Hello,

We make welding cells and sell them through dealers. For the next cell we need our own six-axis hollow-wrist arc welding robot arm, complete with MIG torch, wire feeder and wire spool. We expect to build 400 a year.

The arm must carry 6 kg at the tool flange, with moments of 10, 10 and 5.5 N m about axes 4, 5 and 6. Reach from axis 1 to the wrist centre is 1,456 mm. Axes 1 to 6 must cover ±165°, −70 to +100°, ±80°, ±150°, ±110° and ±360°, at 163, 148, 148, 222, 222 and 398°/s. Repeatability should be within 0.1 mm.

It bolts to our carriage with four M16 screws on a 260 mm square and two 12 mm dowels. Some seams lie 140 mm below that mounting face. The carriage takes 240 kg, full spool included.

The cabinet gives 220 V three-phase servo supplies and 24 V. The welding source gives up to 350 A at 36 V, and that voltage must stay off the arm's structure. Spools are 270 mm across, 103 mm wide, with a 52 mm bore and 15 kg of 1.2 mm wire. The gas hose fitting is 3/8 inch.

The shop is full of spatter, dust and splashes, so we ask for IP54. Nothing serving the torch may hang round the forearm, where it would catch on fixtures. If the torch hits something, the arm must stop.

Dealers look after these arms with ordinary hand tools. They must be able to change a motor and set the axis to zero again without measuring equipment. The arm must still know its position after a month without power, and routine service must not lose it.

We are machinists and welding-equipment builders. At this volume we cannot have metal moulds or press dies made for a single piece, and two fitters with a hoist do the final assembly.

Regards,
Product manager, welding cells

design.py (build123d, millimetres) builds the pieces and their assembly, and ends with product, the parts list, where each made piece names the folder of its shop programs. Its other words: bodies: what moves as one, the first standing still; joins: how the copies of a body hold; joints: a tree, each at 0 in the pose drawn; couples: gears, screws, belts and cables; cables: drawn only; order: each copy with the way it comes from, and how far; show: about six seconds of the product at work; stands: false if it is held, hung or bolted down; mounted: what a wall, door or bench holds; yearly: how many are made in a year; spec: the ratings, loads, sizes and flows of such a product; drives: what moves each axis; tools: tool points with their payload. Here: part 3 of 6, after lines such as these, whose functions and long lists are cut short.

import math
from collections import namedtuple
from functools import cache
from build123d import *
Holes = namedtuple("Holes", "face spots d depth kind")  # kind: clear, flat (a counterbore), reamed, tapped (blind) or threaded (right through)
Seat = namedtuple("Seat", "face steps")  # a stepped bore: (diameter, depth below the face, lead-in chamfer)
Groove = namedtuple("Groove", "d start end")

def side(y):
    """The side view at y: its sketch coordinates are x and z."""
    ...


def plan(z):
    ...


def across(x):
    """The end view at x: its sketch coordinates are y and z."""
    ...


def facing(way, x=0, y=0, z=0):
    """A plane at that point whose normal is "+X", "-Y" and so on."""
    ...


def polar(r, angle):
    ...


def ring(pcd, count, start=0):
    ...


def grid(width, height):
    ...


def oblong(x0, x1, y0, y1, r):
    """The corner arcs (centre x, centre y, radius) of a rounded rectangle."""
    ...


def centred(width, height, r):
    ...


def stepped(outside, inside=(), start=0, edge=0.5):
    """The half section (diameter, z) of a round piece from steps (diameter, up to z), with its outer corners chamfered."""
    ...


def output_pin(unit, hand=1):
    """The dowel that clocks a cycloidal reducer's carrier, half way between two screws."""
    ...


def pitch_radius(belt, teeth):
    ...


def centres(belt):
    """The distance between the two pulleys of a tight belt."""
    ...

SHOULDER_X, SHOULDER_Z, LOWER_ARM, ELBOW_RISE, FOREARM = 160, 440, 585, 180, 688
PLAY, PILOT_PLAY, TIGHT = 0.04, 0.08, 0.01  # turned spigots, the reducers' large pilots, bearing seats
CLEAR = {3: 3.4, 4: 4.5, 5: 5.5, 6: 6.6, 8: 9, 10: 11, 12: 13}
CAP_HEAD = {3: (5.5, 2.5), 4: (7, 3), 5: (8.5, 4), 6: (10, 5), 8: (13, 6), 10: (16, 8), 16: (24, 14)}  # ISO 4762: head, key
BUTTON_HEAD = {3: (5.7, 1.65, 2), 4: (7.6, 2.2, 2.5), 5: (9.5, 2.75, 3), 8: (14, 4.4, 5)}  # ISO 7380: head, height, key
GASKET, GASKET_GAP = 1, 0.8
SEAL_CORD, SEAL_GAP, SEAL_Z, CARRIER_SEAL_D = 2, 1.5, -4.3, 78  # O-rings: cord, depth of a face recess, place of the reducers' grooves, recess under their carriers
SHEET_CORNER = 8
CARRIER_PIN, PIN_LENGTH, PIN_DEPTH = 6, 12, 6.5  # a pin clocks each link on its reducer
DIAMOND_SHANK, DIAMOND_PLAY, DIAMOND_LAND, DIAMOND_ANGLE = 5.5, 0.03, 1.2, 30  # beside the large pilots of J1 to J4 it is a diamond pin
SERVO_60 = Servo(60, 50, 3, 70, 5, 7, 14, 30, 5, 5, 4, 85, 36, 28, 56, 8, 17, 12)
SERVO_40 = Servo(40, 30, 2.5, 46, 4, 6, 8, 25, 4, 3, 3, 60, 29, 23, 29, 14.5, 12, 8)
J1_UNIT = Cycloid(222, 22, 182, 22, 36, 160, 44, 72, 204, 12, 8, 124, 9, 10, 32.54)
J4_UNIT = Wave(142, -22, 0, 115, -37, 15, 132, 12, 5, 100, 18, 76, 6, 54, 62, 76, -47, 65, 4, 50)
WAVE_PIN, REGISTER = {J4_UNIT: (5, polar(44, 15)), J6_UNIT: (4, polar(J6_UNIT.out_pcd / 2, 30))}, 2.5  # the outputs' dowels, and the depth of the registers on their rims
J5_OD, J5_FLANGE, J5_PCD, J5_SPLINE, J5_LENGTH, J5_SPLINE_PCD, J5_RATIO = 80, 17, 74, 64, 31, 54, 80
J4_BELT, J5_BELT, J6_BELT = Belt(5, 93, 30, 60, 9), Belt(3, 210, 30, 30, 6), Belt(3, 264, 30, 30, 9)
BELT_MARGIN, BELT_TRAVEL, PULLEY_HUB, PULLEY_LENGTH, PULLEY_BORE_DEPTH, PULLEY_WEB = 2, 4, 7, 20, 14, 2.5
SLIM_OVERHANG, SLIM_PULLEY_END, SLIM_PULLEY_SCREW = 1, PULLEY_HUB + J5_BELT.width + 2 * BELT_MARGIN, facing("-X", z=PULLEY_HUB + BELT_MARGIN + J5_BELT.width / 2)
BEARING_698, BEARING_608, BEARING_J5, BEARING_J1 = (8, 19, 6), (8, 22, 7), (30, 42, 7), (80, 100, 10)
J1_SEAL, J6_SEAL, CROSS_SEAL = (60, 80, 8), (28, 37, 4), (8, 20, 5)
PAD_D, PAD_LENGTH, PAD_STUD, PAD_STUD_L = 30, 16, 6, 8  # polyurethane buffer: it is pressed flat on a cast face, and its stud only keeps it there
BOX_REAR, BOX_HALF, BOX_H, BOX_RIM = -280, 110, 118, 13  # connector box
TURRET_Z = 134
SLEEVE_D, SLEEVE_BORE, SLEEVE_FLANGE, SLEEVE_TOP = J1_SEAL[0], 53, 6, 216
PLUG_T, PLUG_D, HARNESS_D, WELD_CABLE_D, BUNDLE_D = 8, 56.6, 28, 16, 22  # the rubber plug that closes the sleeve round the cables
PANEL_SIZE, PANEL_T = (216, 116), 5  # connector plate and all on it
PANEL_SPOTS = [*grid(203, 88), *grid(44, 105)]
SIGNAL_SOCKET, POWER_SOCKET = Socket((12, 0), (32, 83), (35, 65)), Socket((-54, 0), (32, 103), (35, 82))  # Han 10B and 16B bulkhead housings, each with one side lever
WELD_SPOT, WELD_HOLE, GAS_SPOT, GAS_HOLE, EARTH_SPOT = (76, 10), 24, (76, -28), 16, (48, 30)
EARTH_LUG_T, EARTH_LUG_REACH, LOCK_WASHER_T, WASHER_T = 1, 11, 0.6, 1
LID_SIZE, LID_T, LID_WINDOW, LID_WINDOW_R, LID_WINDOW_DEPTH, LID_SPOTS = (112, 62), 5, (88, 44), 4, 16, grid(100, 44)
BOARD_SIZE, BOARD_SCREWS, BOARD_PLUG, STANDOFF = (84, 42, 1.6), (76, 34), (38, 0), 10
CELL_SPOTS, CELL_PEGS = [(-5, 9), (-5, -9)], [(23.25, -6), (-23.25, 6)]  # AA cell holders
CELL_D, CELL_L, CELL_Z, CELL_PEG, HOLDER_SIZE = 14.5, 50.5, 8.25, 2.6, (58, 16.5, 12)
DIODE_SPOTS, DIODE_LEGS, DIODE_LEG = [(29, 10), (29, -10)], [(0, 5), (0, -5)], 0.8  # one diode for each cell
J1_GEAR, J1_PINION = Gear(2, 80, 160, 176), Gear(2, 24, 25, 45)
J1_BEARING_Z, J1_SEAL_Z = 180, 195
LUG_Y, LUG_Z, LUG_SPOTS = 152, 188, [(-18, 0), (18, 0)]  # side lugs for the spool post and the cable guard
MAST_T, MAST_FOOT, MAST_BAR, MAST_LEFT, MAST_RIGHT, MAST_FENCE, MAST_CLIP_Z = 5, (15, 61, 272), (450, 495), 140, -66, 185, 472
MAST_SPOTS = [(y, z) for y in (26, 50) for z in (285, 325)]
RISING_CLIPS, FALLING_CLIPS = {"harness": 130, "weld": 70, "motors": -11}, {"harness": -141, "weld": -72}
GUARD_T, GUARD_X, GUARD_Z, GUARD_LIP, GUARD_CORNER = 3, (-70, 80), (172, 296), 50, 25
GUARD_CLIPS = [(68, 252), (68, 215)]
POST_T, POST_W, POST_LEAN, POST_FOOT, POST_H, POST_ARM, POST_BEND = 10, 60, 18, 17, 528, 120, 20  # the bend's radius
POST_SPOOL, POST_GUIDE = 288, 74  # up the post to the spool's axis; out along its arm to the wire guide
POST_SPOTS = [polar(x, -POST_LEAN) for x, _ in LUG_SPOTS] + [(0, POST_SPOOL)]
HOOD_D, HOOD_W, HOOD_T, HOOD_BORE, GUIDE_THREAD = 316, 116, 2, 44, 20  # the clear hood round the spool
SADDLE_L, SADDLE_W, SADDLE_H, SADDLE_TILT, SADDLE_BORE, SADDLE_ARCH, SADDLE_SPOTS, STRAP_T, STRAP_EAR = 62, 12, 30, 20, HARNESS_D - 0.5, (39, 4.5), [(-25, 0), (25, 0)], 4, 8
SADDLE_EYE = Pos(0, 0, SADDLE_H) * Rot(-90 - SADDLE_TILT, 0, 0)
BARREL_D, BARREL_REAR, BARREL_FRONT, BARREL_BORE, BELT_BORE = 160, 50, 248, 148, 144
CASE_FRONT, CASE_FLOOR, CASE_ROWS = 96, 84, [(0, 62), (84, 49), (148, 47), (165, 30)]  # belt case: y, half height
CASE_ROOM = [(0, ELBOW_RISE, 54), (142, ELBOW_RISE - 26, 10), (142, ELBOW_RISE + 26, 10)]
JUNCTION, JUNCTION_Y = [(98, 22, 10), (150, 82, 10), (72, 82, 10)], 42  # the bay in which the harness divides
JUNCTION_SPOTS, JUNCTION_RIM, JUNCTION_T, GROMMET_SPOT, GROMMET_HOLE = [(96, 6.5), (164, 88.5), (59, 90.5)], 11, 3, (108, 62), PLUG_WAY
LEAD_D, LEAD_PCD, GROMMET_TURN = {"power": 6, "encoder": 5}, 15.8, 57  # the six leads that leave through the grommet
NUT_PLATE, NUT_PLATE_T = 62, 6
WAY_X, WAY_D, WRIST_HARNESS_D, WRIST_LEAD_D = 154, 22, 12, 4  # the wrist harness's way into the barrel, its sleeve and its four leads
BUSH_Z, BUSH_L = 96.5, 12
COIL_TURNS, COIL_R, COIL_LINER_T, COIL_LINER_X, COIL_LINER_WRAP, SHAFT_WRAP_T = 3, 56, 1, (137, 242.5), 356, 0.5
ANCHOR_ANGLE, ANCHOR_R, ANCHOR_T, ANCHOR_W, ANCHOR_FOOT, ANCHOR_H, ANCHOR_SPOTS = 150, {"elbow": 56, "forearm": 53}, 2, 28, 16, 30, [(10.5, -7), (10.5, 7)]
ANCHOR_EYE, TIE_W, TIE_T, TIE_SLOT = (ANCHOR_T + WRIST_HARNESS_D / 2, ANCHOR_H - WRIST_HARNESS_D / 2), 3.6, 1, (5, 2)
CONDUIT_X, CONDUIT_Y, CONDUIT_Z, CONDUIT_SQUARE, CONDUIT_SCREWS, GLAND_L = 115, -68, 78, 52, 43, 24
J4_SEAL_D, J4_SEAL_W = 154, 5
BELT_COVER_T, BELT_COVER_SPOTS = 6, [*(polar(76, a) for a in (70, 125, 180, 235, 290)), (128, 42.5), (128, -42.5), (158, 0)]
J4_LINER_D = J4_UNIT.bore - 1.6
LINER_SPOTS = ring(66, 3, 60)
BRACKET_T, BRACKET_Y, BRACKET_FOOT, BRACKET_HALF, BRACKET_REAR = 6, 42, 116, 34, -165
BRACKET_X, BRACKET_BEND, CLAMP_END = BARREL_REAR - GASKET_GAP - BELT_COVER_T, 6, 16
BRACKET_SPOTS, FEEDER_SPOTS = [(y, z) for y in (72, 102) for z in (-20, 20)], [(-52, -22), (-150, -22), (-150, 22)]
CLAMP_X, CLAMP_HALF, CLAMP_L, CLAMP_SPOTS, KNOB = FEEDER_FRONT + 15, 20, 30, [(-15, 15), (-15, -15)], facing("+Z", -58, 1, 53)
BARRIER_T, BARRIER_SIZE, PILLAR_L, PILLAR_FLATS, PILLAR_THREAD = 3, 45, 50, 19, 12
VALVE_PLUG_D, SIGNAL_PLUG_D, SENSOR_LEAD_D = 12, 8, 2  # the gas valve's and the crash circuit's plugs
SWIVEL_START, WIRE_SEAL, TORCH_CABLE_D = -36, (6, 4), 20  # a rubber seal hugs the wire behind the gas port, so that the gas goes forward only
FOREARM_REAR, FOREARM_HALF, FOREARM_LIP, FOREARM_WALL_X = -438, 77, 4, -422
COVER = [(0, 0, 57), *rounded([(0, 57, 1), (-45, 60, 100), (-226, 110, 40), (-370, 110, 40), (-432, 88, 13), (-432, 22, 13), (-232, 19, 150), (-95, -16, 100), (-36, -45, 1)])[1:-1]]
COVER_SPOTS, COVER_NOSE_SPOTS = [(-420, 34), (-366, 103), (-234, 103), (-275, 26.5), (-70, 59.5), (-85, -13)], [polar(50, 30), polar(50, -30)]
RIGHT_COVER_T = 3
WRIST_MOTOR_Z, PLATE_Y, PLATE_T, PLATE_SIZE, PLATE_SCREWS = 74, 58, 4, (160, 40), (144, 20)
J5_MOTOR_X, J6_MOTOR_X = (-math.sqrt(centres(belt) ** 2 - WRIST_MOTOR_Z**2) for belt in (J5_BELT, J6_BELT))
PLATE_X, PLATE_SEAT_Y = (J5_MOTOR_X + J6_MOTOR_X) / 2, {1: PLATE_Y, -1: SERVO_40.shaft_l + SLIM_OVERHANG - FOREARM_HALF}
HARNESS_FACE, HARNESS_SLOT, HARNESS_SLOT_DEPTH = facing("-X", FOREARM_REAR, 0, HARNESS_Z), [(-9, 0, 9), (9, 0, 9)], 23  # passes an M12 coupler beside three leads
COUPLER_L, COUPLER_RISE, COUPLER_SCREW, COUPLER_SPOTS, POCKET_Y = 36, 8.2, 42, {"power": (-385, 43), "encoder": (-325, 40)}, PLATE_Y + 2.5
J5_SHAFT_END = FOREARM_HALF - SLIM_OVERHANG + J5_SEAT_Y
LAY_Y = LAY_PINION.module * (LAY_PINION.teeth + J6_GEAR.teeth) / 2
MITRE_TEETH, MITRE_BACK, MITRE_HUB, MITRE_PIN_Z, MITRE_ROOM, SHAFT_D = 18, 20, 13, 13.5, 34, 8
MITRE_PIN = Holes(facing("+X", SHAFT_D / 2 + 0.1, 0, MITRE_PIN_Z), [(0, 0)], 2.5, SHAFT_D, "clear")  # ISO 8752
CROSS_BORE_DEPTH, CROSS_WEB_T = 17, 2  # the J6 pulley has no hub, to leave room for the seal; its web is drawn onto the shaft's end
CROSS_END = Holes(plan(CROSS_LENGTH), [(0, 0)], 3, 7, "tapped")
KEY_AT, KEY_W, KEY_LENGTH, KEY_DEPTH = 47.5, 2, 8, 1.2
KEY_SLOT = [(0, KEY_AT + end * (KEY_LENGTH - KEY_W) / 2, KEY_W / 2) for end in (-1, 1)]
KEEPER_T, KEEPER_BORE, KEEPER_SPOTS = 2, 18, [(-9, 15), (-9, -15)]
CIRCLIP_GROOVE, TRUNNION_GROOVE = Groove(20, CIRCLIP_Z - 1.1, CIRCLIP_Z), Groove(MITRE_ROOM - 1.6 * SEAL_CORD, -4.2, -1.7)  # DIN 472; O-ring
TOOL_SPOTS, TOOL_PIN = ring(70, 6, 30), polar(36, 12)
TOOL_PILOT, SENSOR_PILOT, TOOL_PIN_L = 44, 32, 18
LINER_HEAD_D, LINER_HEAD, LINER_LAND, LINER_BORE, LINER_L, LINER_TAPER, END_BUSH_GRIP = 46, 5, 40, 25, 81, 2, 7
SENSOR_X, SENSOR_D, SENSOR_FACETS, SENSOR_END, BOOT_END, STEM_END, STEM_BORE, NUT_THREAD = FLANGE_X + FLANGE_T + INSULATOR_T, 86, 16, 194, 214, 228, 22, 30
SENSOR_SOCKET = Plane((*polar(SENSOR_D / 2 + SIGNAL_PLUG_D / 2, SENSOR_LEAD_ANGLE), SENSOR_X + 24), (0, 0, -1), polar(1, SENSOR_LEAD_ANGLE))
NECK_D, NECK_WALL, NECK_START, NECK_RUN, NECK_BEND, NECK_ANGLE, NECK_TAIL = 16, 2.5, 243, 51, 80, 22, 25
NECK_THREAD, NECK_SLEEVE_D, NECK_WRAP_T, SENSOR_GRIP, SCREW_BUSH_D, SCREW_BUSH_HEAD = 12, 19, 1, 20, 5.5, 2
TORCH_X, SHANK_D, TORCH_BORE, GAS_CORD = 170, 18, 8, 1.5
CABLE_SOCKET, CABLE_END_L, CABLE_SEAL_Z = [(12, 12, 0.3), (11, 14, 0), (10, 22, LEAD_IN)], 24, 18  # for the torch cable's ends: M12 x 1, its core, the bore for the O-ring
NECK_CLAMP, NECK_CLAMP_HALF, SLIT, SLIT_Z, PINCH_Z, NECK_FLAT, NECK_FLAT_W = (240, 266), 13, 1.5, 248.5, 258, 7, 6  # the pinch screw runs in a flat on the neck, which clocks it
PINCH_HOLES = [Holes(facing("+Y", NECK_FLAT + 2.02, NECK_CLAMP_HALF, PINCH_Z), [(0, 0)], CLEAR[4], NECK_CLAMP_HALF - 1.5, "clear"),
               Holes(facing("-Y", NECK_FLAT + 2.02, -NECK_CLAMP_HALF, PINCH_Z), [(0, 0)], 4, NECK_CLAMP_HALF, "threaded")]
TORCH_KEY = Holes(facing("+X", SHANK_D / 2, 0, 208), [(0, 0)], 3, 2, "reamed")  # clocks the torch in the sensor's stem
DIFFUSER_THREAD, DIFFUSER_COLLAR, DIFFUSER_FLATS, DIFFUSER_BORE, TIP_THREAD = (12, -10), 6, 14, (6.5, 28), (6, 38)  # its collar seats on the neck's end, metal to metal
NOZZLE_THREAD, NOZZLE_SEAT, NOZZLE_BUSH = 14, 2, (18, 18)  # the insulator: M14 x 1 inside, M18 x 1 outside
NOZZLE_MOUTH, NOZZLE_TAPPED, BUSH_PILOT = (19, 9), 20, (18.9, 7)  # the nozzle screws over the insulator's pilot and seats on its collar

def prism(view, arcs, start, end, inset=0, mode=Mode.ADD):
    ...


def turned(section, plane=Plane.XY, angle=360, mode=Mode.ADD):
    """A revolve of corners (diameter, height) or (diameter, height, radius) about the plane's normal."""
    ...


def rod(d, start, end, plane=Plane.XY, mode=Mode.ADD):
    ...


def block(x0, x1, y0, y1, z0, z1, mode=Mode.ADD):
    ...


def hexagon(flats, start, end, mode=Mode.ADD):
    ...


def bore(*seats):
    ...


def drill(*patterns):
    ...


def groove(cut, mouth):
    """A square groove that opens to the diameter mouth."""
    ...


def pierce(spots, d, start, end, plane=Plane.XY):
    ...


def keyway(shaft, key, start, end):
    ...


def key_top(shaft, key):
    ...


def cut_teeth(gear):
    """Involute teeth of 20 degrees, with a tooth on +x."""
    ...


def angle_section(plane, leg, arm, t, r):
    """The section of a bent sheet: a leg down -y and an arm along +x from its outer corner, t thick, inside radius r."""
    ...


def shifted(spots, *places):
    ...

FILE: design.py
PANEL_HOLES = {
    "socket": Holes(plan(PANEL_T), [spot for socket in (SIGNAL_SOCKET, POWER_SOCKET) for spot in shifted(grid(*socket.screws), socket.spot)], 4, PANEL_T, "threaded"),
    "earth": Holes(plan(PANEL_T), [EARTH_SPOT], 5, PANEL_T, "threaded"),
    "rim": Holes(plan(PANEL_T), PANEL_SPOTS, CLEAR[5], PANEL_T, "clear"),
}


def make_connector_plate():
    with BuildPart() as plate:
        with BuildSketch():
            RectangleRounded(*PANEL_SIZE, 4)
            for socket in (SIGNAL_SOCKET, POWER_SOCKET):
                with Locations(socket.spot):
                    RectangleRounded(*socket.window, 2, mode=Mode.SUBTRACT)
            for spot, d in ((WELD_SPOT, WELD_HOLE), (GAS_SPOT, GAS_HOLE)):
                with Locations(spot):
                    Circle(d / 2 + 0.25, mode=Mode.SUBTRACT)
        extrude(amount=PANEL_T)
        drill(*PANEL_HOLES.values())
    return plate.part


def make_connector_gasket():
    with BuildPart() as gasket:
        with BuildSketch():
            RectangleRounded(*PANEL_SIZE, 4)
            RectangleRounded(2 * BOX_HALF - 28, BOX_H - 2 * BOX_RIM, 5, mode=Mode.SUBTRACT)
            with Locations(PANEL_SPOTS):
                Circle(CLEAR[5] / 2, mode=Mode.SUBTRACT)
        extrude(amount=GASKET)
    return gasket.part


def make_cover_gasket():
    with BuildPart() as gasket:
        prism(plan, COVER, 0, GASKET)
        prism(plan, COVER, 0, GASKET, 12, Mode.SUBTRACT)
        prism(plan, [(*COVER_SPOTS[0], 7)], 0, GASKET)
        pierce(COVER_SPOTS + COVER_NOSE_SPOTS, CLEAR[4], 0, GASKET)
    return gasket.part


def make_right_cover():
    with BuildPart() as cover:
        prism(plan, COVER, 0, RIGHT_COVER_T)
        pierce(COVER_SPOTS + COVER_NOSE_SPOTS, CLEAR[4], 0, RIGHT_COVER_T)
    return cover.part

def make_cable_guard():
    """Its inner face lies on y = 0."""
    with BuildPart() as guard:
        extrude(angle_section(Plane((GUARD_X[0], -GUARD_T, GUARD_Z[1]), (0, 1, 0), (1, 0, 0)), GUARD_Z[1] - GUARD_Z[0], GUARD_LIP, GUARD_T, GUARD_T), GUARD_X[1] - GUARD_X[0])
        chamfer(guard.edges().filter_by(Axis.Y).group_by(Axis.Z)[0], GUARD_CORNER)
        fillet(guard.edges().filter_by(Axis.Z).group_by(Axis.Y)[-1], SHEET_CORNER)
        pierce(shifted(LUG_SPOTS, (0, LUG_Z)), CLEAR[6], 0, GUARD_T, side(0))
        pierce(GUARD_CLIPS, CLEAR[5], 0, GUARD_T, side(0))
    return guard.part


MAST_HOLES = {"rising": Holes(facing("-X", -MAST_T, 0, MAST_CLIP_Z), [(y, 0) for y in RISING_CLIPS.values()], 5, MAST_T, "threaded"),
              "falling": Holes(facing("+Y", 0, MAST_RIGHT + MAST_T, MAST_CLIP_Z), [(x, 0) for x in FALLING_CLIPS.values()], 5, MAST_T, "threaded")}


def make_cable_mast():
    """Its back lies on x = 0."""
    (y0, y1, foot), (low, top) = MAST_FOOT, MAST_BAR
    with BuildPart() as mast:
        extrude(angle_section(Plane((0, MAST_RIGHT, top), (0, 1, 0), (0, 0, -1)), MAST_FENCE, MAST_LEFT - MAST_RIGHT, MAST_T, MAST_T), top - low)
        block(-MAST_T, 0, y0, y1, foot, low)
        fillet(mast.edges().filter_by(Axis.X).filter_by_position(Axis.Y, y0 - 1, MAST_LEFT + 1), SHEET_CORNER)
        fillet(mast.edges().filter_by(Axis.Y).group_by(Axis.X)[0], SHEET_CORNER)
        pierce(MAST_SPOTS, CLEAR[5], -MAST_T, 0, Plane.YZ)
        drill(*MAST_HOLES.values())
    return mast.part


@cache
def make_conduit_saddle():
    span, rise = SADDLE_ARCH
    with BuildPart() as saddle:
        prism(plan, centred(SADDLE_L, SADDLE_W, 3), 0, SADDLE_H)
        block(-span / 2, span / 2, -SADDLE_W, SADDLE_W, 0, rise, Mode.SUBTRACT)
        rod(SADDLE_BORE, -20, 20, Plane(SADDLE_EYE), Mode.SUBTRACT)
        pierce(SADDLE_SPOTS, CLEAR[5], 0, SADDLE_H)
    return saddle.part


@cache
def make_conduit_strap():
    with BuildPart() as strap:
        rod(SADDLE_BORE + 2 * STRAP_T, -20, 20, Plane(SADDLE_EYE))
        block(-SADDLE_L, SADDLE_L, -SADDLE_W, SADDLE_W, SADDLE_H, SADDLE_H + STRAP_EAR)
        prism(plan, centred(SADDLE_L, SADDLE_W, 3), SADDLE_H, 2 * SADDLE_H, mode=Mode.INTERSECT)
        rod(SADDLE_BORE, -20, 20, Plane(SADDLE_EYE), Mode.SUBTRACT)
        pierce(SADDLE_SPOTS, CLEAR[5], SADDLE_H, SADDLE_H + STRAP_EAR)
    return strap.part


@cache
def make_harness_anchor():
    """Its foot lies on z = 0, and the harness is tied across its leg."""
    (long, wide), top = TIE_SLOT, ANCHOR_H - WRIST_HARNESS_D
    with BuildPart() as anchor:
        extrude(angle_section(Plane((0, -ANCHOR_W / 2, 0), (1, 0, 0), (0, 1, 0)), ANCHOR_H, ANCHOR_FOOT, ANCHOR_T, ANCHOR_T), ANCHOR_W)
        fillet(anchor.edges().filter_by(Axis.Z).group_by(Axis.X)[-1] + anchor.edges().filter_by(Axis.X).group_by(Axis.Z)[-1], 2 * ANCHOR_T)
        pierce(ANCHOR_SPOTS, CLEAR[4], 0, ANCHOR_T)
        for _, y in ANCHOR_SPOTS:
            block(0, ANCHOR_T, y - long / 2, y + long / 2, top - wide, top, Mode.SUBTRACT)
    return anchor.part


def make_coil_liner():  # springs open against the barrel, between its web and the J4 seal; the barrel bush keeps it from turning
    rear, front = COIL_LINER_X
    with BuildPart() as liner:
        turned(stepped([(BARREL_BORE, front)], [(BARREL_BORE - 2 * COIL_LINER_T, front)], rear, 0), Plane.XY.rotated((0, 0, -90 - COIL_LINER_WRAP / 2)), COIL_LINER_WRAP)
        pierce([(0, WAY_X)], WAY_D + 2, 0, BARREL_BORE, side(0))
    return liner.part


BARRIER_HOLES = [Holes(plan(BARRIER_T), CLAMP_SPOTS, SCREW_BUSH_D + 0.1, BARRIER_T, "clear"), Holes(plan(BARRIER_T), [(0, 0)], 3, BARRIER_T, "clear")]


def make_insulating_plate():
    with BuildPart() as plate:
        with BuildSketch():
            Rectangle(BARRIER_SIZE, BARRIER_SIZE)
        extrude(amount=BARRIER_T)
        drill(*BARRIER_HOLES)
    return plate.part


def make_spool_post():
    """Upright along z from the middle of its two screws; its inner face lies on y = 0."""
    with BuildPart() as post:
        extrude(angle_section(Plane((-POST_W / 2, 0, POST_H), (0, 1, 0), (1, 0, 0)), POST_H + POST_FOOT + 15, POST_ARM, POST_T, POST_BEND), POST_W)
        split(bisect_by=Plane(Rot(0, POST_LEAN, 0) * Pos(0, 0, -POST_FOOT)))
        fillet(post.edges().filter_by(Axis.Z).group_by(Axis.Y)[-1], SHEET_CORNER)
        pierce(POST_SPOTS, CLEAR[10], -POST_T, 0, side(0))
        pierce([(0, POST_GUIDE)], GUIDE_THREAD + 0.5, POST_H - POST_T, POST_H)
    return post.part


BELT_COVER_HOLES = {"bracket": Holes(plan(BELT_COVER_T), BRACKET_SPOTS, 6, BELT_COVER_T, "threaded"), "liner": Holes(plan(BELT_COVER_T), LINER_SPOTS, 4, BELT_COVER_T, "threaded"),
                    "rim": Holes(plan(BELT_COVER_T), BELT_COVER_SPOTS, CLEAR[4], BELT_COVER_T, "clear")}


def belt_case_face():
    with BuildSketch() as face:
        Circle(BARREL_D / 2 + 1)
        Polygon(*[(y, -half - 0.5) for y, half in CASE_ROWS], *[(y, half + 0.5) for y, half in CASE_ROWS[::-1]], align=None)
    return face.sketch


def make_belt_cover():
    with BuildPart() as cover:
        extrude(belt_case_face(), BELT_COVER_T)
        pierce([(0, 0)], J4_LINER_D + 0.4, 0, BELT_COVER_T)
        drill(*BELT_COVER_HOLES.values())
    return cover.part


def make_belt_gasket():
    with BuildPart() as gasket:
        extrude(belt_case_face(), GASKET)
        pierce([(0, 0)], BELT_BORE, 0, GASKET)
        prism(plan, [(y, z - ELBOW_RISE, r) for y, z, r in CASE_ROOM], 0, GASKET, mode=Mode.SUBTRACT)
        pierce(BELT_COVER_SPOTS, CLEAR[4], 0, GASKET)
    return gasket.part


def make_junction_gasket():
    with BuildPart() as gasket:
        prism(plan, JUNCTION, 0, GASKET, -JUNCTION_RIM)
        prism(plan, JUNCTION, 0, GASKET, mode=Mode.SUBTRACT)
        pierce(JUNCTION_SPOTS, CLEAR[4], 0, GASKET)
    return gasket.part


def make_junction_cover():
    with BuildPart() as cover:
        prism(plan, JUNCTION, 0, JUNCTION_T, -JUNCTION_RIM - 0.5)
        pierce(JUNCTION_SPOTS, CLEAR[4], 0, JUNCTION_T)
        pierce([GROMMET_SPOT], GROMMET_HOLE, 0, JUNCTION_T)
    return cover.part


def make_feeder_bracket():
    """Its foot lies on x = 0, and the J4 axis is the x axis."""
    with BuildPart() as bracket:
        extrude(angle_section(Plane((0, BRACKET_Y, BRACKET_HALF), (0, 1, 0), (0, 0, -1)), BRACKET_X - BRACKET_REAR, BRACKET_FOOT - BRACKET_Y, BRACKET_T, BRACKET_BEND), 2 * BRACKET_HALF)
        fillet(bracket.edges().filter_by(Axis.Y).group_by(Axis.X)[0], SHEET_CORNER)
        pierce(BRACKET_SPOTS, CLEAR[6], -BRACKET_T, 0, Plane.YZ)
        pierce(shifted(FEEDER_SPOTS, (-BRACKET_X, 0)), CLEAR[6], -BRACKET_T, 0, side(BRACKET_Y))
    return bracket.part


NUT_PLATE_HOLES = Holes(plan(NUT_PLATE_T), ring(SERVO_60.pcd, 4, 45), SERVO_60.screw, NUT_PLATE_T, "threaded")


def make_nut_plate():  # slides with the J4 motor and takes its screws
    with BuildPart() as plate:
        with BuildSketch():
            RectangleRounded(NUT_PLATE, NUT_PLATE, 6)
            Circle(16, mode=Mode.SUBTRACT)
        extrude(amount=NUT_PLATE_T)
        drill(NUT_PLATE_HOLES)
    return plate.part


def make_bearing_keeper():  # takes the lay shaft's thrust on its bearing's outer ring
    r = BEARING_608[1] / 2 + 0.2
    with BuildPart() as keeper:
        prism(plan, [(0, 0, r), (*KEEPER_SPOTS[0], 5), (-LAY_Y, 0, r - LAY_Y), (*KEEPER_SPOTS[1], 5)], 0, KEEPER_T)
        pierce([(0, 0)], KEEPER_BORE, 0, KEEPER_T)
        pierce(KEEPER_SPOTS, CLEAR[4], 0, KEEPER_T)
    return keeper.part


PLATE_MOTOR = J5_MOTOR_X - PLATE_X
PLATE_HOLES = Holes(plan(PLATE_T), shifted(ring(SERVO_40.pcd, 2, 45), (PLATE_MOTOR, 0)), 4, PLATE_T, "threaded")


def make_motor_plate():  # slides in its slots to tension the belt
    with BuildPart() as plate:
        with BuildSketch():
            RectangleRounded(*PLATE_SIZE, 7)
            with Locations((PLATE_MOTOR, 0)):
                Circle(SERVO_40.spigot / 2 + 0.15, mode=Mode.SUBTRACT)
            with Locations((-24.5, 0)):  # for the other motor's encoder and leads
                RectangleRounded(73, 30.5, 8, mode=Mode.SUBTRACT)
            with Locations(grid(*PLATE_SCREWS)):
                SlotOverall(CLEAR[4] + 4, CLEAR[4], mode=Mode.SUBTRACT)
        extrude(amount=PLATE_T)
        drill(PLATE_HOLES)
    return plate.part


def make_battery_board():  # keeps the six absolute encoders alive
    with BuildPart() as board:
        with BuildSketch():
            Rectangle(*BOARD_SIZE[:2])
            with Locations(grid(*BOARD_SCREWS)):
                Circle(1.6, mode=Mode.SUBTRACT)
            with Locations(shifted(CELL_PEGS, *CELL_SPOTS)):
                Circle(CELL_PEG / 2, mode=Mode.SUBTRACT)
            with Locations(shifted(DIODE_LEGS, *DIODE_SPOTS)):
                Circle(DIODE_LEG / 2, mode=Mode.SUBTRACT)
        extrude(amount=BOARD_SIZE[2])
    return board.part


# ================================================================ bought: servo motors, with the flange on z = 0 and the shaft up
def screw_flutes(servo, start, end):
    pierce(ring(servo.pcd + 2.2 * servo.screw, 4, 45), 4.2 * servo.screw, start, end)


def servo_frame(servo, start, end):
    half = servo.square / 2
    block(-half, half, -half, half, start, end)
    screw_flutes(servo, start, end)
    rod(servo.pcd + 2 * servo.screw, start, end, mode=Mode.INTERSECT)


def socket_d(servo, which):
    return servo.power if which == "power" else servo.signal


def servo_socket(servo, which):
    """The mouth of the power or the encoder socket."""
    z = servo.power - servo.stator if which == "power" else -servo.stator - servo.brake - servo.encoder / 2
    return facing("+Y", 0, ((servo.square if which == "power" else servo.cap) + socket_d(servo, which)) / 2, z)


def add_socket(d, mouth):
    rod(d, -d / 2 - 2.5, 0, mouth)
    rod(0.7 * d, -0.4 * d, 0, mouth, Mode.SUBTRACT)


@cache
def make_stator(servo):
    half = servo.square / 2
    with BuildPart() as stator:
        servo_frame(servo, -servo.stator, -servo.flange)
        block(-half, half, -half, half, -servo.flange, 0)
        rod(servo.pcd + 2 * servo.screw, -servo.stator, 0, mode=Mode.INTERSECT)
        turned(stepped([(servo.spigot, servo.spigot_h)], start=-1))
        pierce(ring(servo.pcd, 4, 45), CLEAR[servo.screw], -servo.flange, 0)
        rod(0.5 * servo.square + 1, 6 - servo.stator, -servo.flange - 6, mode=Mode.SUBTRACT)
        rod(servo.shaft + 3.1, -servo.stator, servo.spigot_h, mode=Mode.SUBTRACT)
        add_socket(servo.power, servo_socket(servo, "power"))
    return stator.part


@cache
def make_rotor(servo):
    journal, brake = servo.shaft + 3, -servo.stator - servo.brake / 2
    with BuildPart() as rotor:
        turned(stepped([(journal, brake - 2), (0.6 * servo.square, brake + 2), (journal, 7 - servo.stator), (0.5 * servo.square, -servo.flange - 7), (journal, servo.collar), (servo.shaft, servo.shaft_l)],
                       start=-servo.stator - servo.brake - 10, edge=0.3))
        block(0, key_top(servo.shaft, servo.key), 0.01 - servo.key / 2, servo.key / 2 - 0.01, 0.5 * servo.shaft_l, servo.shaft_l - 1)  # DIN 6885 key
        rod(servo.end_screw, servo.shaft_l - 2.5 * servo.end_screw, servo.shaft_l, mode=Mode.SUBTRACT)
    return rotor.part


@cache
def make_brake(servo):
    middle = -servo.stator - servo.brake / 2
    with BuildPart() as brake:
        servo_frame(servo, -servo.stator - servo.brake, -servo.stator)
        rod(0.6 * servo.square + 2, middle - 2.2, middle + 2.2, mode=Mode.SUBTRACT)
        rod(servo.shaft + 4, -servo.stator - servo.brake, -servo.stator, mode=Mode.SUBTRACT)
    return brake.part


@cache
def make_encoder(servo):
    top, half = -servo.stator - servo.brake, servo.cap / 2
    with BuildPart() as encoder:
        prism(plan, [(0, 0, half)] if servo.cap_corner == half else oblong(-half, half, -half, half, servo.cap_corner), top - servo.encoder, top)
        fillet(encoder.edges().group_by(Axis.Z)[0], 0.03 * servo.square)
        screw_flutes(servo, top - servo.encoder, top)
        rod(servo.shaft + 4, top - 11, top, mode=Mode.SUBTRACT)
        add_socket(servo.signal, servo_socket(servo, "encoder"))
    return encoder.part


@cache
def make_plug(d):
    """A keyed angle plug with a coupling ring of that thread; its cable leaves along +x."""
    with BuildPart() as plug:
        turned(stepped([(1.25 * d, 0.1 * d), (1.1 * d, 1.2 * d)], [(d, 0), (0, 1.2 * d)], -0.4 * d))
        rod(0.9 * d, 0, 1.3 * d, facing("+X", z=0.65 * d))
    return plug.part


# ================================================================ bought: reducers, seated on z = 0 with the output up
def make_cycloid_case(unit):
    pilot_d = unit.body - PILOT_PLAY
    with BuildPart() as case:
        turned(stepped([(pilot_d, SEAL_Z - 1.3), (unit.body - 1.6 * SEAL_CORD, SEAL_Z + 1.3), (pilot_d, 0), (unit.od, unit.flange), (unit.body, unit.front)],
                       [(unit.carrier + 0.2, 0), (unit.carrier + 8.2, unit.flange), (unit.carrier + 0.2, unit.front)], -unit.back))
        pierce(ring(unit.pcd, unit.count, 180 / unit.count), CLEAR[unit.screw], 0, unit.flange)
    return case.part


def make_cycloid_carrier(unit):
    with BuildPart() as carrier:
        turned(stepped([(unit.carrier, 0.1), (unit.carrier + 8, unit.flange - 0.1), (unit.carrier - PILOT_PLAY, unit.face)], [(unit.bore, unit.face)], -unit.back))
        pierce(ring(unit.out_pcd, unit.out_count), unit.out_screw, unit.face - 2 * unit.out_screw, unit.face)
        pierce(output_pin(unit), CARRIER_PIN, unit.face - PIN_LENGTH / 2, unit.face)
    return carrier.part


@cache
def make_o_ring(outside, cord=SEAL_CORD):
    with BuildPart() as seal:
        Torus((outside - cord) / 2, cord / 2)
    return seal.part


def make_centre_gear():
    """The J1 reducer's input, at its height in the turret."""
    with BuildPart() as gear:
        turned(stepped([(J1_UNIT.bore - 0.2, J1_GEAR.start - 3.8), (84, J1_GEAR.start), (J1_GEAR.module * (J1_GEAR.teeth + 2), J1_GEAR.end), (85, J1_BEARING_Z), (BEARING_J1[0], J1_BEARING_Z + BEARING_J1[2])],
                       [(SLEEVE_D + 3, J1_BEARING_Z + BEARING_J1[2])], TURRET_Z))
        cut_teeth(J1_GEAR)
    return gear.part


def make_input_gear(unit, servo, reach):
    """The reducer's input pinion, bored and keyed for the motor, in the motor's frame."""
    with BuildPart() as gear:
        turned(stepped([(unit.bore - 1, servo.shaft_l + 6), (servo.shaft + 2, reach)], [(servo.shaft, servo.shaft_l), (CLEAR[servo.end_screw], reach - 10), (CAP_HEAD[servo.end_screw][0] + 1, reach)], servo.collar + 1))
        keyway(servo.shaft, servo.key, servo.collar, servo.shaft_l)
    return gear.part


def make_wave_housing(unit, sealed=False):
    with BuildPart() as housing:
        turned(stepped([(unit.body - PILOT_PLAY, unit.flange_from), (unit.od, unit.flange_to), (unit.body, unit.front)],
                       [(unit.shaft + 0.2, unit.back + 6), (unit.out_d - 11, -4), (unit.shaft + 0.2, 2), (unit.out_d + 4.2, 8), (unit.out_d + 0.2, unit.front)], unit.back))
        pierce(ring(unit.pcd, unit.count, 15), CLEAR[unit.screw], unit.flange_from, unit.flange_to)
        if sealed:
            groove(Groove(unit.body - 1.6 * SEAL_CORD, unit.flange_from + SEAL_Z - 1.3, unit.flange_from + SEAL_Z + 1.3), unit.body)
    return housing.part


def make_wave_output(unit):
    with BuildPart() as output:
        turned(stepped([(unit.out_d + 4, 7.9), (unit.out_d - PLAY, unit.face)], [(unit.shaft + 0.6, unit.face)], 2.1))
        pierce(ring(unit.out_pcd, 6), unit.out_screw, unit.face - 2 * unit.out_screw, unit.face)
        pierce([WAVE_PIN[unit][1]], WAVE_PIN[unit][0], unit.face - PIN_LENGTH / 2, unit.face)
    return output.part


def make_wave_generator(unit):
    with BuildPart() as shaft:
        turned(stepped([(unit.in_d, unit.back - 0.4), (unit.shaft, unit.back + 6.1), (unit.out_d - 12, -4.1), (unit.shaft, unit.face - 1)], [(unit.bore, unit.face - 1)], unit.in_end))
        pierce(ring(unit.in_pcd, 6), unit.in_screw, unit.in_end, unit.back - 1)
    return shaft.part


def make_j5_flexspline():
    with BuildPart() as output:
        turned(stepped([(50, 0), (J5_OD - PLAY, J5_FLANGE)], [(0, -4), (12.2, 4), (J5_SPLINE + 2.2, 12), (J5_SPLINE + 0.2, J5_FLANGE)], -8))
        pierce(ring(J5_PCD, 12, 15), CLEAR[3], 0, J5_FLANGE)
    return output.part


def make_j5_circular_spline():
    with BuildPart() as spline:
        turned(stepped([(J5_SPLINE + 2, 11.9), (J5_SPLINE - PLAY, J5_LENGTH)], [(43, 26), (12.2, J5_LENGTH)], 4.1))
        pierce(ring(J5_SPLINE_PCD, 12), 3, J5_LENGTH - 8, J5_LENGTH)
    return spline.part


def make_j5_wave_generator():
    with BuildPart() as shaft:
        turned(stepped([(12, 16), (42.6, 25.9), (12, J5_LENGTH + 1), (SHAFT_D, J5_SHAFT_END)], start=-3.9, edge=0.3))
        block(0, key_top(SHAFT_D, 3), -1.49, 1.49, J5_SHAFT_END - 12, J5_SHAFT_END - 1)
    return shaft.part


# ================================================================ bought: belts, gears, bearings, seals
def belt_tooth(belt):
    """HTD: how far the land lies inside the pitch line, the groove's depth and its width."""
    return 0.125 * belt.pitch, 0.43 * belt.pitch, 0.66 * belt.pitch


def pulley_rim(belt, teeth, outer):
    """With one flange, at the hub or at the outer end: a pair has them on opposite sides, so that the last pulley slides into its belt."""
    land, depth, width = belt_tooth(belt)
    r, length, flange = pitch_radius(belt, teeth) - land, belt.width + 2 * BELT_MARGIN, 1.2
    with BuildSketch(plan(PULLEY_HUB)) as rim:
        Circle(r)
        with PolarLocations(r, teeth):
            SlotOverall(2 * depth, width, mode=Mode.SUBTRACT)
    extrude(rim.sketch, length)
    rod(2 * r + 1.4 * belt.pitch, 0, flange, plan(PULLEY_HUB + (length - flange) * outer))


@cache
def make_pulley(belt, teeth, servo):
    """Finish bored: keyed, and held on the shaft's end by one screw."""
    with BuildPart() as pulley:
        turned(stepped([(servo.shaft + 3, 1.5), (servo.shaft + 8, PULLEY_HUB + 1)], edge=0))
        pulley_rim(belt, teeth, False)
        bore(Seat(facing("-Z"), [(servo.shaft + 2 * TIGHT, PULLEY_BORE_DEPTH, 0.3), (CLEAR[servo.end_screw], PULLEY_LENGTH, 0)]))
        rod(CAP_HEAD[servo.end_screw][0] + 1, PULLEY_BORE_DEPTH + PULLEY_WEB, PULLEY_LENGTH, mode=Mode.SUBTRACT)
        keyway(servo.shaft, servo.key, 0, PULLEY_BORE_DEPTH)
    return pulley.part


@cache
def make_slim_pulley():
    """Without a hub: keyed, with a set screw through its teeth."""
    with BuildPart() as pulley:
        pulley_rim(J5_BELT, J5_BELT.driver, False)
        bore(Seat(facing("-Z", z=PULLEY_HUB), [(SHAFT_D + 2 * TIGHT, SLIM_PULLEY_END, 0.3)]))
        keyway(SHAFT_D, SERVO_40.key, 0, SLIM_PULLEY_END)
        rod(3, 0, 15, SLIM_PULLEY_SCREW, Mode.SUBTRACT)
    return pulley.part


def make_cross_pulley():
    with BuildPart() as pulley:
        pulley_rim(J6_BELT, J6_BELT.driven, True)
        bore(Seat(facing("-Z", z=PULLEY_HUB), [(SHAFT_D + 2 * TIGHT, CROSS_BORE_DEPTH - PULLEY_HUB, 0.3), (CLEAR[CROSS_END.d], PULLEY_LENGTH, 0)]))
        rod(BUTTON_HEAD[CROSS_END.d][0] + 1, CROSS_BORE_DEPTH + CROSS_WEB_T, PULLEY_LENGTH, mode=Mode.SUBTRACT)
        keyway(SHAFT_D, KEY_W, 0, CROSS_BORE_DEPTH)
    return pulley.part


def make_ring_pulley():
    with BuildPart() as pulley:
        pulley_rim(J4_BELT, J4_BELT.driven, True)
        bore(Seat(facing("-Z", z=PULLEY_HUB), [(J4_UNIT.in_d, 2, 0), (J4_UNIT.bore + 1, PULLEY_LENGTH, 0)]))
        pierce(ring(J4_UNIT.in_pcd, 6), CLEAR[4], 0, PULLEY_LENGTH)
    return pulley.part


def belt_point(belt, s, out):
    """The point s along the pitch line and out from it: clockwise from the driven pulley's -x side; the driver lies on +x."""
    r1, r2, gap = pitch_radius(belt, belt.driven), pitch_radius(belt, belt.driver), centres(belt)
    slant = math.asin((r1 - r2) / gap)
    wrap, run, half = r1 * (math.pi / 2 + slant), gap * math.cos(slant), belt.pitch * belt.teeth / 2
    s = (s + half) % (2 * half) - half
    hand, s = math.copysign(1, s), abs(s)
    if s < wrap:
        x, y = polar(r1 + out, 180 - math.degrees(s / r1))
    elif s < wrap + run:
        x, y = (r1 + out) * math.sin(slant) + (s - wrap) * math.cos(slant), (r1 + out) * math.cos(slant) - (s - wrap) * math.sin(slant)
    else:
        x, y = polar(r2 + out, math.degrees((half - s) / r2))
        x += gap
    return x, hand * y


def make_belt(belt):
    land, depth, width = belt_tooth(belt)
    tooth = [(-0.45 * width, -land), (-0.2 * width, -land - 0.88 * depth), (0.2 * width, -land - 0.88 * depth), (0.45 * width, -land)]
    with BuildPart() as loop:
        prism(plan, [(0, 0, pitch_radius(belt, belt.driven)), (centres(belt), 0, pitch_radius(belt, belt.driver))], PULLEY_HUB + BELT_MARGIN, PULLEY_HUB + BELT_MARGIN + belt.width, -0.26 * belt.pitch)
        with BuildSketch():
            Polygon(*[belt_point(belt, k * belt.pitch + s, out) for k in range(belt.teeth) for s, out in tooth][::-1], align=None)
        extrude(amount=PULLEY_LENGTH, mode=Mode.SUBTRACT)
    return loop.part


@cache
def make_mitre_gear():
    """Module 1, with the apex of its pitch cone at the origin; its cross pin lies along x, a quarter pitch from a gap."""
    cone, along, out = MITRE_TEETH / math.sqrt(2), Vector(1, 0, 1).normalized(), Vector(1, 0, -1).normalized()
    gap = [(-1.25, 0.52), (-0.6, 0.63), (0, 0.84), (1.1, 1.42), (1.6, 1.5)]
    with BuildPart() as cutter:
        loft([Face(Wire.make_polygon([(along * cone + out * h + Vector(0, w, 0)) * size for h, w in gap + [(h, -w) for h, w in gap[::-1]]])) for size in (0.55, 1.15)], ruled=True)
    with BuildPart() as gear:
        turned([(SHAFT_D + 2 * TIGHT, 7.2), (11.2, 7.2), (13.8, 5.9), (19.4, 8.3), (15, 10.5), (MITRE_HUB, 10.5), (MITRE_HUB, 17), (10.5, 17), (10.5, MITRE_BACK), (SHAFT_D + 2 * TIGHT, MITRE_BACK)])
        with PolarLocations(0, MITRE_TEETH, 90 / MITRE_TEETH):
            add(cutter.part, mode=Mode.SUBTRACT)
        rod(MITRE_PIN.d, -MITRE_HUB, MITRE_HUB, facing("+X", z=MITRE_PIN_Z), Mode.SUBTRACT)
    return gear.part


@cache
def make_ring(bearing, which):
    bore_d, outside, width = bearing
    race = bore_d + 0.32 * (outside - bore_d)
    with BuildPart() as part:
        turned(stepped([(race, width)], [(bore_d, width)], edge=0.2) if which == "inner" else stepped([(outside, width)], [(race + 0.1, width)], edge=0.3))
    return part.part


def make_wave_washer(outside, inside, t, high):
    rise = (high - t) / 2
    rims = [Edge.make_spline([(*polar(d / 2, a), rise + polar(rise, 3 * a)[0]) for a in range(0, 360, 15)], periodic=True) for d in (inside, outside)]
    with BuildPart() as washer:
        add(Solid.extrude(Face.make_surface_from_curves(*rims), (0, 0, t)))
    return washer.part


def make_circlip():  # DIN 472 19 x 1, sprung into its groove
    outer, t, lug, width, hole, gap = CIRCLIP_GROOVE.d / 2, 1, 4.1, 2.2, 2, 5
    reach, aside = outer - lug + hole, gap / 2 + hole
    turn = math.asin(aside / reach)
    with BuildPart() as clip:
        with BuildSketch() as flat:
            Circle(outer + width)
            with Locations((0, -0.2 * width)):
                Circle(outer - 0.8 * width, mode=Mode.SUBTRACT)
            with Locations(Rot(0, 0, math.degrees(turn)) * Pos(-gap / 4, -outer)):
                Rectangle(2 * hole + gap / 2, 2 * lug)
            mirror(about=Plane.YZ)
            Circle(outer, mode=Mode.INTERSECT)
            Rectangle(gap, 2 * outer, align=(Align.CENTER, Align.MAX), mode=Mode.SUBTRACT)
            fillet(flat.vertices(), 0.2 * width)
            with Locations([(hand * aside, -reach * math.cos(turn)) for hand in (-1, 1)]):
                Circle(hole / 2, mode=Mode.SUBTRACT)
        extrude(amount=t)
    return clip.part


@cache
def make_diamond_pin(d):
    """The shank is pressed in. The head bears on two lands, at +y and -y, and gives way along x, which points at the pilot's axis."""
    shank, head, slope = d + 2 * TIGHT, d - DIAMOND_PLAY, math.tan(math.radians(DIAMOND_ANGLE))
    x = DIAMOND_LAND / 2 + head / 2 * slope
    with BuildPart() as pin:
        rod(shank, 0, DIAMOND_SHANK)
        rod(head, DIAMOND_SHANK, PIN_LENGTH)
        chamfer(pin.edges().group_by(Axis.Z)[0] + pin.edges().group_by(Axis.Z)[-1], 0.3)
        with BuildSketch(plan(DIAMOND_SHANK)):
            Circle(d)
            Polygon((x, 0), (0, x / slope), (-x, 0), (0, -x / slope), mode=Mode.SUBTRACT)
        extrude(amount=PIN_LENGTH, mode=Mode.SUBTRACT)
    return pin.part


def make_spring_pin():  # ISO 8752
    r, t = MITRE_PIN.d / 2, 0.5
    with BuildPart() as pin:
        with Locations((0, 0, -PIN_LENGTH / 2)):
            Cylinder(r, PIN_LENGTH)
            chamfer(pin.edges().filter_by(GeomType.CIRCLE), t, t / 2)
            Cylinder(r - t, PIN_LENGTH, mode=Mode.SUBTRACT)
        block(-0.15, 0.15, -2 * r, 0, -PIN_LENGTH, 0, Mode.SUBTRACT)
    return pin.part


def make_shaft_seal(shaft, outside, width):
    t = width / 4
    with BuildPart() as seal:
        turned([(outside, 0), (outside, width), (shaft + t, width), (shaft - 0.2 * t, t), (shaft + 1.5 * t, t / 2), (shaft + 3 * t, width - t), (outside - 2 * t, width - t), (outside - 2 * t, 0)])
    return seal.part


def make_face_seal():
    """It sits in the barrel's mouth, and its lip runs on the forearm's rear face."""
    lip = FOREARM + FOREARM_REAR - BARREL_FRONT + 0.2
    with BuildPart() as seal:
        turned([(145, -J4_SEAL_W), (J4_SEAL_D + 0.4, -J4_SEAL_W), (J4_SEAL_D + 0.4, -1), (147.4, -1), (149.4, lip), (147.4, lip), (145, -1)])
    return seal.part


# ================================================================ bought: fasteners and fittings
@cache
def make_screw(standard, d, length):
    with BuildPart() as screw:
        tip = min(0.12 * d, 0.6)
        shank = [(0, -length), (d - 2 * tip, -length), (d, tip - length), (d, 0)]
        if standard == "ISO4762":
            (head, key), top = CAP_HEAD[d], d
            turned([*shank, (head, 0), (head, 0.9 * d), (head - 0.2 * d, d), (0, d)])
        elif standard == "ISO7380":
            head, top, key = BUTTON_HEAD[d]
            turned([*shank, (head, 0), (head, top), (0, top)])
            fillet(screw.edges().sort_by(Axis.Z)[-1], 0.8 * top)
        else:
            top, key = 0, d / 2
            turned([*shank, (0, 0)])
        hexagon(key, top - 0.6 * key, top, Mode.SUBTRACT)
    return screw.part


@cache
def make_plain(outside, inside, length):
    """A washer, pin or sleeve."""
    with BuildPart() as part:
        turned(stepped([(outside, length)], [(inside, length)], edge=0.2))
    return part.part


@cache
def make_nut(d, flats, height):
    with BuildPart() as nut:
        hexagon(flats, 0, height)
        rod(d, 0, height, mode=Mode.SUBTRACT)
    return nut.part


@cache
def make_lock_nut():  # ISO 7040 M5
    with BuildPart() as nut:
        add(make_nut(5, 8, 4.7))
        turned([(5, 4.7), (7.5, 4.7), (6.4, 6.2), (5, 6.2)])
    return nut.part


@cache
def make_earth_lug():
    """A crimped ring terminal with its barrel bent up."""
    with BuildPart() as lug:
        prism(plan, [(0, 0, 5), (0, EARTH_LUG_REACH, 2)], 0, EARTH_LUG_T)
        rod(5.6, 0, EARTH_LUG_REACH, facing("+Z", y=EARTH_LUG_REACH))
        rod(5.3, 0, EARTH_LUG_T, mode=Mode.SUBTRACT)
    return lug.part


def make_key():
    with BuildPart() as key:
        prism(across, KEY_SLOT, SHAFT_D / 2 - KEY_DEPTH, key_top(SHAFT_D, KEY_W), 0.01)
    return key.part


@cache
def make_standoff():
    with BuildPart() as standoff:
        hexagon(5.5, 0, STANDOFF)
        rod(3, -LID_T, 0)
        rod(3, STANDOFF - 6, STANDOFF, mode=Mode.SUBTRACT)
    return standoff.part


@cache
def make_cell_holder():
    """It stands on the board with two pegs in it; the cell lies along x, between sprung end contacts that aren't drawn."""
    (length, width, height), room = HOLDER_SIZE, CELL_L / 2 + 0.25
    with BuildPart() as holder:
        block(-length / 2, length / 2, -width / 2, width / 2, 0, height)
        block(-room, room, -width, width, CELL_Z, height + 1, Mode.SUBTRACT)
        rod(CELL_D, -room, room, facing("+X", z=CELL_Z), Mode.SUBTRACT)
        for spot in CELL_PEGS:
            rod(CELL_PEG, -BOARD_SIZE[2], 0.5, facing("+Z", *spot))
    return holder.part


@cache
def make_diode():
    """It lies along y, with its legs soldered into the board."""
    reach = DIODE_LEGS[0][1]
    with BuildPart() as diode:
        rod(2.7, -2.6, 2.6, facing("+Y", z=1.4))
        rod(DIODE_LEG - 0.1, -reach, reach, facing("+Y", z=1.4))
        for spot in DIODE_LEGS:
            rod(DIODE_LEG, -BOARD_SIZE[2], 2, facing("+Z", *spot))
    return diode.part


@cache
def make_stop_pad():
    with BuildPart() as pad:
        turned(stepped([(PAD_STUD, 0), (PAD_D, PAD_LENGTH)], start=-PAD_STUD_L, edge=0.6))
    return pad.part


@cache
def make_grease_nipple():
    with BuildPart() as nipple:
        turned([(0, -6), (8, -6), (8, 4), (4.5, 6), (4.5, 8), (6.5, 10), (4, 12.5), (0, 12.5)])
        hexagon(9, 0, 3.5)
    return nipple.part


@cache
def make_clip(d):
    """A P-clip, screwed down at the origin; the cable runs along y, squeezed by the rubber lining."""
    with BuildPart() as clip:
        rod(d + 4, -7, 7, facing("+Y", *clip_eye(d)))
        block(clip_eye(d)[0], 7, -7, 7, 0, 2)
        rod(d - 0.3, -7, 7, facing("+Y", *clip_eye(d)), Mode.SUBTRACT)
        pierce([(0, 0)], CLEAR[5], 0, 2)
    return clip.part


def clip_eye(d):
    return -d / 2 - 9, 0, d / 2 + 2.1


def make_panel_socket(size):
    length, insert = size.screws[1] - 10, centred(size.window[0] - 1, size.window[1] - 1, 2)
    with BuildPart() as socket:
        prism(plan, centred(43, length + 20, 4), 0, 4)
        prism(plan, centred(42, length, 4), 4, 28)
        prism(plan, insert, -14, 0)
        prism(plan, insert, 18, 28, mode=Mode.SUBTRACT)
        pierce([(4.4 * u - 11, (v - 3) * length / 12) for u in range(6) for v in range(7)], 2.5, 10, 18)
        pierce(grid(*size.screws), CLEAR[4], 0, 4)
        for way in (-1, 1):  # locking lever
            prism(side, [(0, 16, 7), (-29, 26, 4)], way * length / 2, way * (length / 2 + 1.2))
        rod(7, -length / 2, length / 2, facing("+Y", -29, 0, 26))
    return socket.part


def make_bulkhead(d, head, length, passage):
    with BuildPart() as fitting:
        turned(stepped([(0.6 * d, -16), (d, 0), (head, 8), (d, length)], [(passage, length)], -26))
    return fitting.part


def make_conduit_gland():
    """Its two halves close on the conduit's corrugations after the plugs have gone through."""
    with BuildPart() as gland:
        prism(plan, centred(CONDUIT_SQUARE, CONDUIT_SQUARE, 7), 0, 5)
        turned([(0, 0), (44, 0), (44, 10), (38, 14), (38, GLAND_L, 2), (0, GLAND_L)])
        bore(Seat(plan(GLAND_L), [(HARNESS_D, GLAND_L, 1)]))
        pierce(grid(CONDUIT_SCREWS, CONDUIT_SCREWS), CLEAR[4], 0, 5)
    return gland.part


def make_grommet():
    with BuildPart() as grommet:
        turned(stepped([(GROMMET_HOLE + 5, 0), (GROMMET_HOLE + 0.4, JUNCTION_T), (GROMMET_HOLE + 5, JUNCTION_T + 3)], start=-3, edge=0.8))
        for d, start in zip(LEAD_D.values(), (0, 60)):
            pierce(ring(LEAD_PCD, 3, start), d, -3, JUNCTION_T + 3)
    return grommet.part


def make_barrel_bush():
    with BuildPart() as bush:
        turned(stepped([(WAY_D - 2, 0), (WAY_D + 1.2, BUSH_L)], [(WRIST_HARNESS_D, BUSH_L)], -1.5))
    return bush.part


def make_harness_bush():
    with BuildPart() as bush:
        prism(plan, HARNESS_SLOT, -19, 0, -0.2)
        prism(plan, HARNESS_SLOT, 0, 1.5, -1)
        prism(plan, HARNESS_SLOT, -19, 1.5, 1.5, Mode.SUBTRACT)
    return bush.part

@cache
def make_cable_tie():
    """Drawn tight round the wrist harness and its anchor's leg, and cut off."""
    (x, z), r = ANCHOR_EYE, WRIST_HARNESS_D / 2
    loop = [(x, z, r), (0.05, z + r - 0.05, 0.05), (0.05, z - r + 0.05, 0.05)]
    with BuildPart() as tie:
        prism(side, loop, -TIE_W / 2, TIE_W / 2, -TIE_T)
        block(x - 4, x + 1, -3, 3, z - r - 4.5, z - r - TIE_T / 2)
        prism(side, loop, -TIE_W, TIE_W, mode=Mode.SUBTRACT)
    return tie.part


@cache
def make_coupler_clip(d):
    """Screwed down at the origin; its jaws spring round the coupler's front barrel, which lies along x."""
    barrel, end, eye = 0.9 * d, COUPLER_L - COUPLER_SCREW - 2, facing("+X", z=COUPLER_RISE)
    with BuildPart() as clip:
        prism(plan, oblong(end - 8, 4, -4, 4, 1), 0, 1.5)
        block(end - 8, end, -2, 2, 0, COUPLER_RISE)
        rod(barrel + 2.4, end - 8, end, eye)
        rod(barrel, end - 8, end, eye, Mode.SUBTRACT)
        block(end - 8, end, -0.44 * barrel, 0.44 * barrel, COUPLER_RISE, 3 * COUPLER_RISE, Mode.SUBTRACT)
        pierce([(0, 0)], CLEAR[3], 0, 1.5)
    return clip.part


@cache
def make_coupler(d):
    """A mated pair of straight plugs with a coupling ring of that thread."""
    with BuildPart() as coupler:
        turned(stepped([(0.9 * d, 12), (1.2 * d, COUPLER_L - 12), (0.9 * d, COUPLER_L)]))
    return coupler.part


# ================================================================ bought: welding equipment
def make_sensor_housing():
    with BuildPart() as housing:
        turned([(SENSOR_PILOT, SENSOR_X), (80, SENSOR_X), (SENSOR_D, SENSOR_X + 16), (SENSOR_D, SENSOR_END - 4), (SENSOR_D - 6, SENSOR_END), (40, SENSOR_END), (40, SENSOR_END - 5),
                (58, SENSOR_END - 5), (58, SENSOR_X + 5), (SENSOR_PILOT, SENSOR_X + 5)])
        with BuildSketch():
            RegularPolygon(SENSOR_D / 2 - 0.7, SENSOR_FACETS, major_radius=False)
        extrude(amount=SENSOR_END + 1, mode=Mode.INTERSECT)
        pierce(TOOL_SPOTS, SCREW_BUSH_D + 0.1, SENSOR_X, SENSOR_END)
        pierce(TOOL_SPOTS, 9, SENSOR_X + SENSOR_GRIP, SENSOR_END)
        pierce([TOOL_PIN], 4, SENSOR_X, SENSOR_X + 6)
        add_socket(SIGNAL_PLUG_D, SENSOR_SOCKET)
    return housing.part


@cache
def make_screw_bush(grip):  # keeps a screw from bridging the insulating ring or plate
    with BuildPart() as bush:
        turned(stepped([(SCREW_BUSH_D, 0), (8.5, SCREW_BUSH_HEAD)], [(4.2, SCREW_BUSH_HEAD)], 0.5 - grip, 0.2))
    return bush.part


def make_end_bush():  # the torch cable bends over its bead, not over the liner's steel edge
    outside = J6_SEAL[0] + 4
    with BuildPart() as bush:
        turned([(LINER_BORE - 1, -4, 2.5), (outside, -4, 0.8), (outside, END_BUSH_GRIP), (J6_SEAL[0] - 0.4, END_BUSH_GRIP), (J6_SEAL[0] - 0.4, 0), (LINER_BORE - 1, 0)])
    return bush.part


def make_sensor_stem():
    with BuildPart() as stem:
        turned(stepped([(57.8, SENSOR_END - 5), (34, BOOT_END), (NUT_THREAD, STEM_END)], [(STEM_BORE, STEM_END)], SENSOR_END - 11))
        block(0, 13.05, -TORCH_KEY.d / 2 - 0.02, TORCH_KEY.d / 2 + 0.02, TORCH_KEY.face.origin.Z - 4, STEM_END, Mode.SUBTRACT)
    return stem.part


def make_sensor_boot():
    with BuildPart() as boot:
        turned([(61, SENSOR_END), (61, SENSOR_END + 6), (54, SENSOR_END + 9), (42, BOOT_END), (34, BOOT_END), (34, BOOT_END - 4), (50, SENSOR_END + 5), (50, SENSOR_END)])
    return boot.part


def make_neck_wrap():  # tape over the live neck clamp and its screw, from the torch's sleeve to the neck's
    half, t, (start, end), head = NECK_CLAMP_HALF, NECK_WRAP_T, NECK_CLAMP, CAP_HEAD[4][0]
    with BuildPart() as wrap:
        prism(plan, centred(2 * (half + t), 2 * (half + t), t), start - t, end + t)
        rod(head + 2 * t, 0, 4 + t, PINCH_HOLES[0].face)
        block(-half, half, -half, half, start, end, Mode.SUBTRACT)
        rod(head, -1, 4, PINCH_HOLES[0].face, Mode.SUBTRACT)
        rod(24, start - t - 1, start + 1, mode=Mode.SUBTRACT)
        rod(NECK_SLEEVE_D, end - 1, end + t + 1, mode=Mode.SUBTRACT)
    return wrap.part


@cache
def make_cable_end():
    """Crimped on the torch cable. Its hexagon seats on z = 0 and passes the current; the gas and the liner go through it."""
    (d, depth, _), _, (nose, deep, _) = CABLE_SOCKET
    with BuildPart() as end:
        turned(stepped([(TORCH_CABLE_D, -8), (d, depth - 2), (nose - 0.06, deep - 1)], start=-CABLE_END_L, edge=0.3))
        hexagon(17, -8, 0)
        groove(Groove(nose - 1.6 * GAS_CORD, CABLE_SEAL_Z - 1, CABLE_SEAL_Z + 1), nose)
        rod(5.5, -CABLE_END_L, deep, mode=Mode.SUBTRACT)
    return end.part


def make_nozzle_bush():
    with BuildPart() as bush:
        turned(stepped([(20.5, NOZZLE_SEAT), BUSH_PILOT, NOZZLE_BUSH], [(NECK_D + 0.4, DIFFUSER_COLLAR), (NOZZLE_THREAD, NOZZLE_BUSH[1])], 0.5, 0.2))
    return bush.part
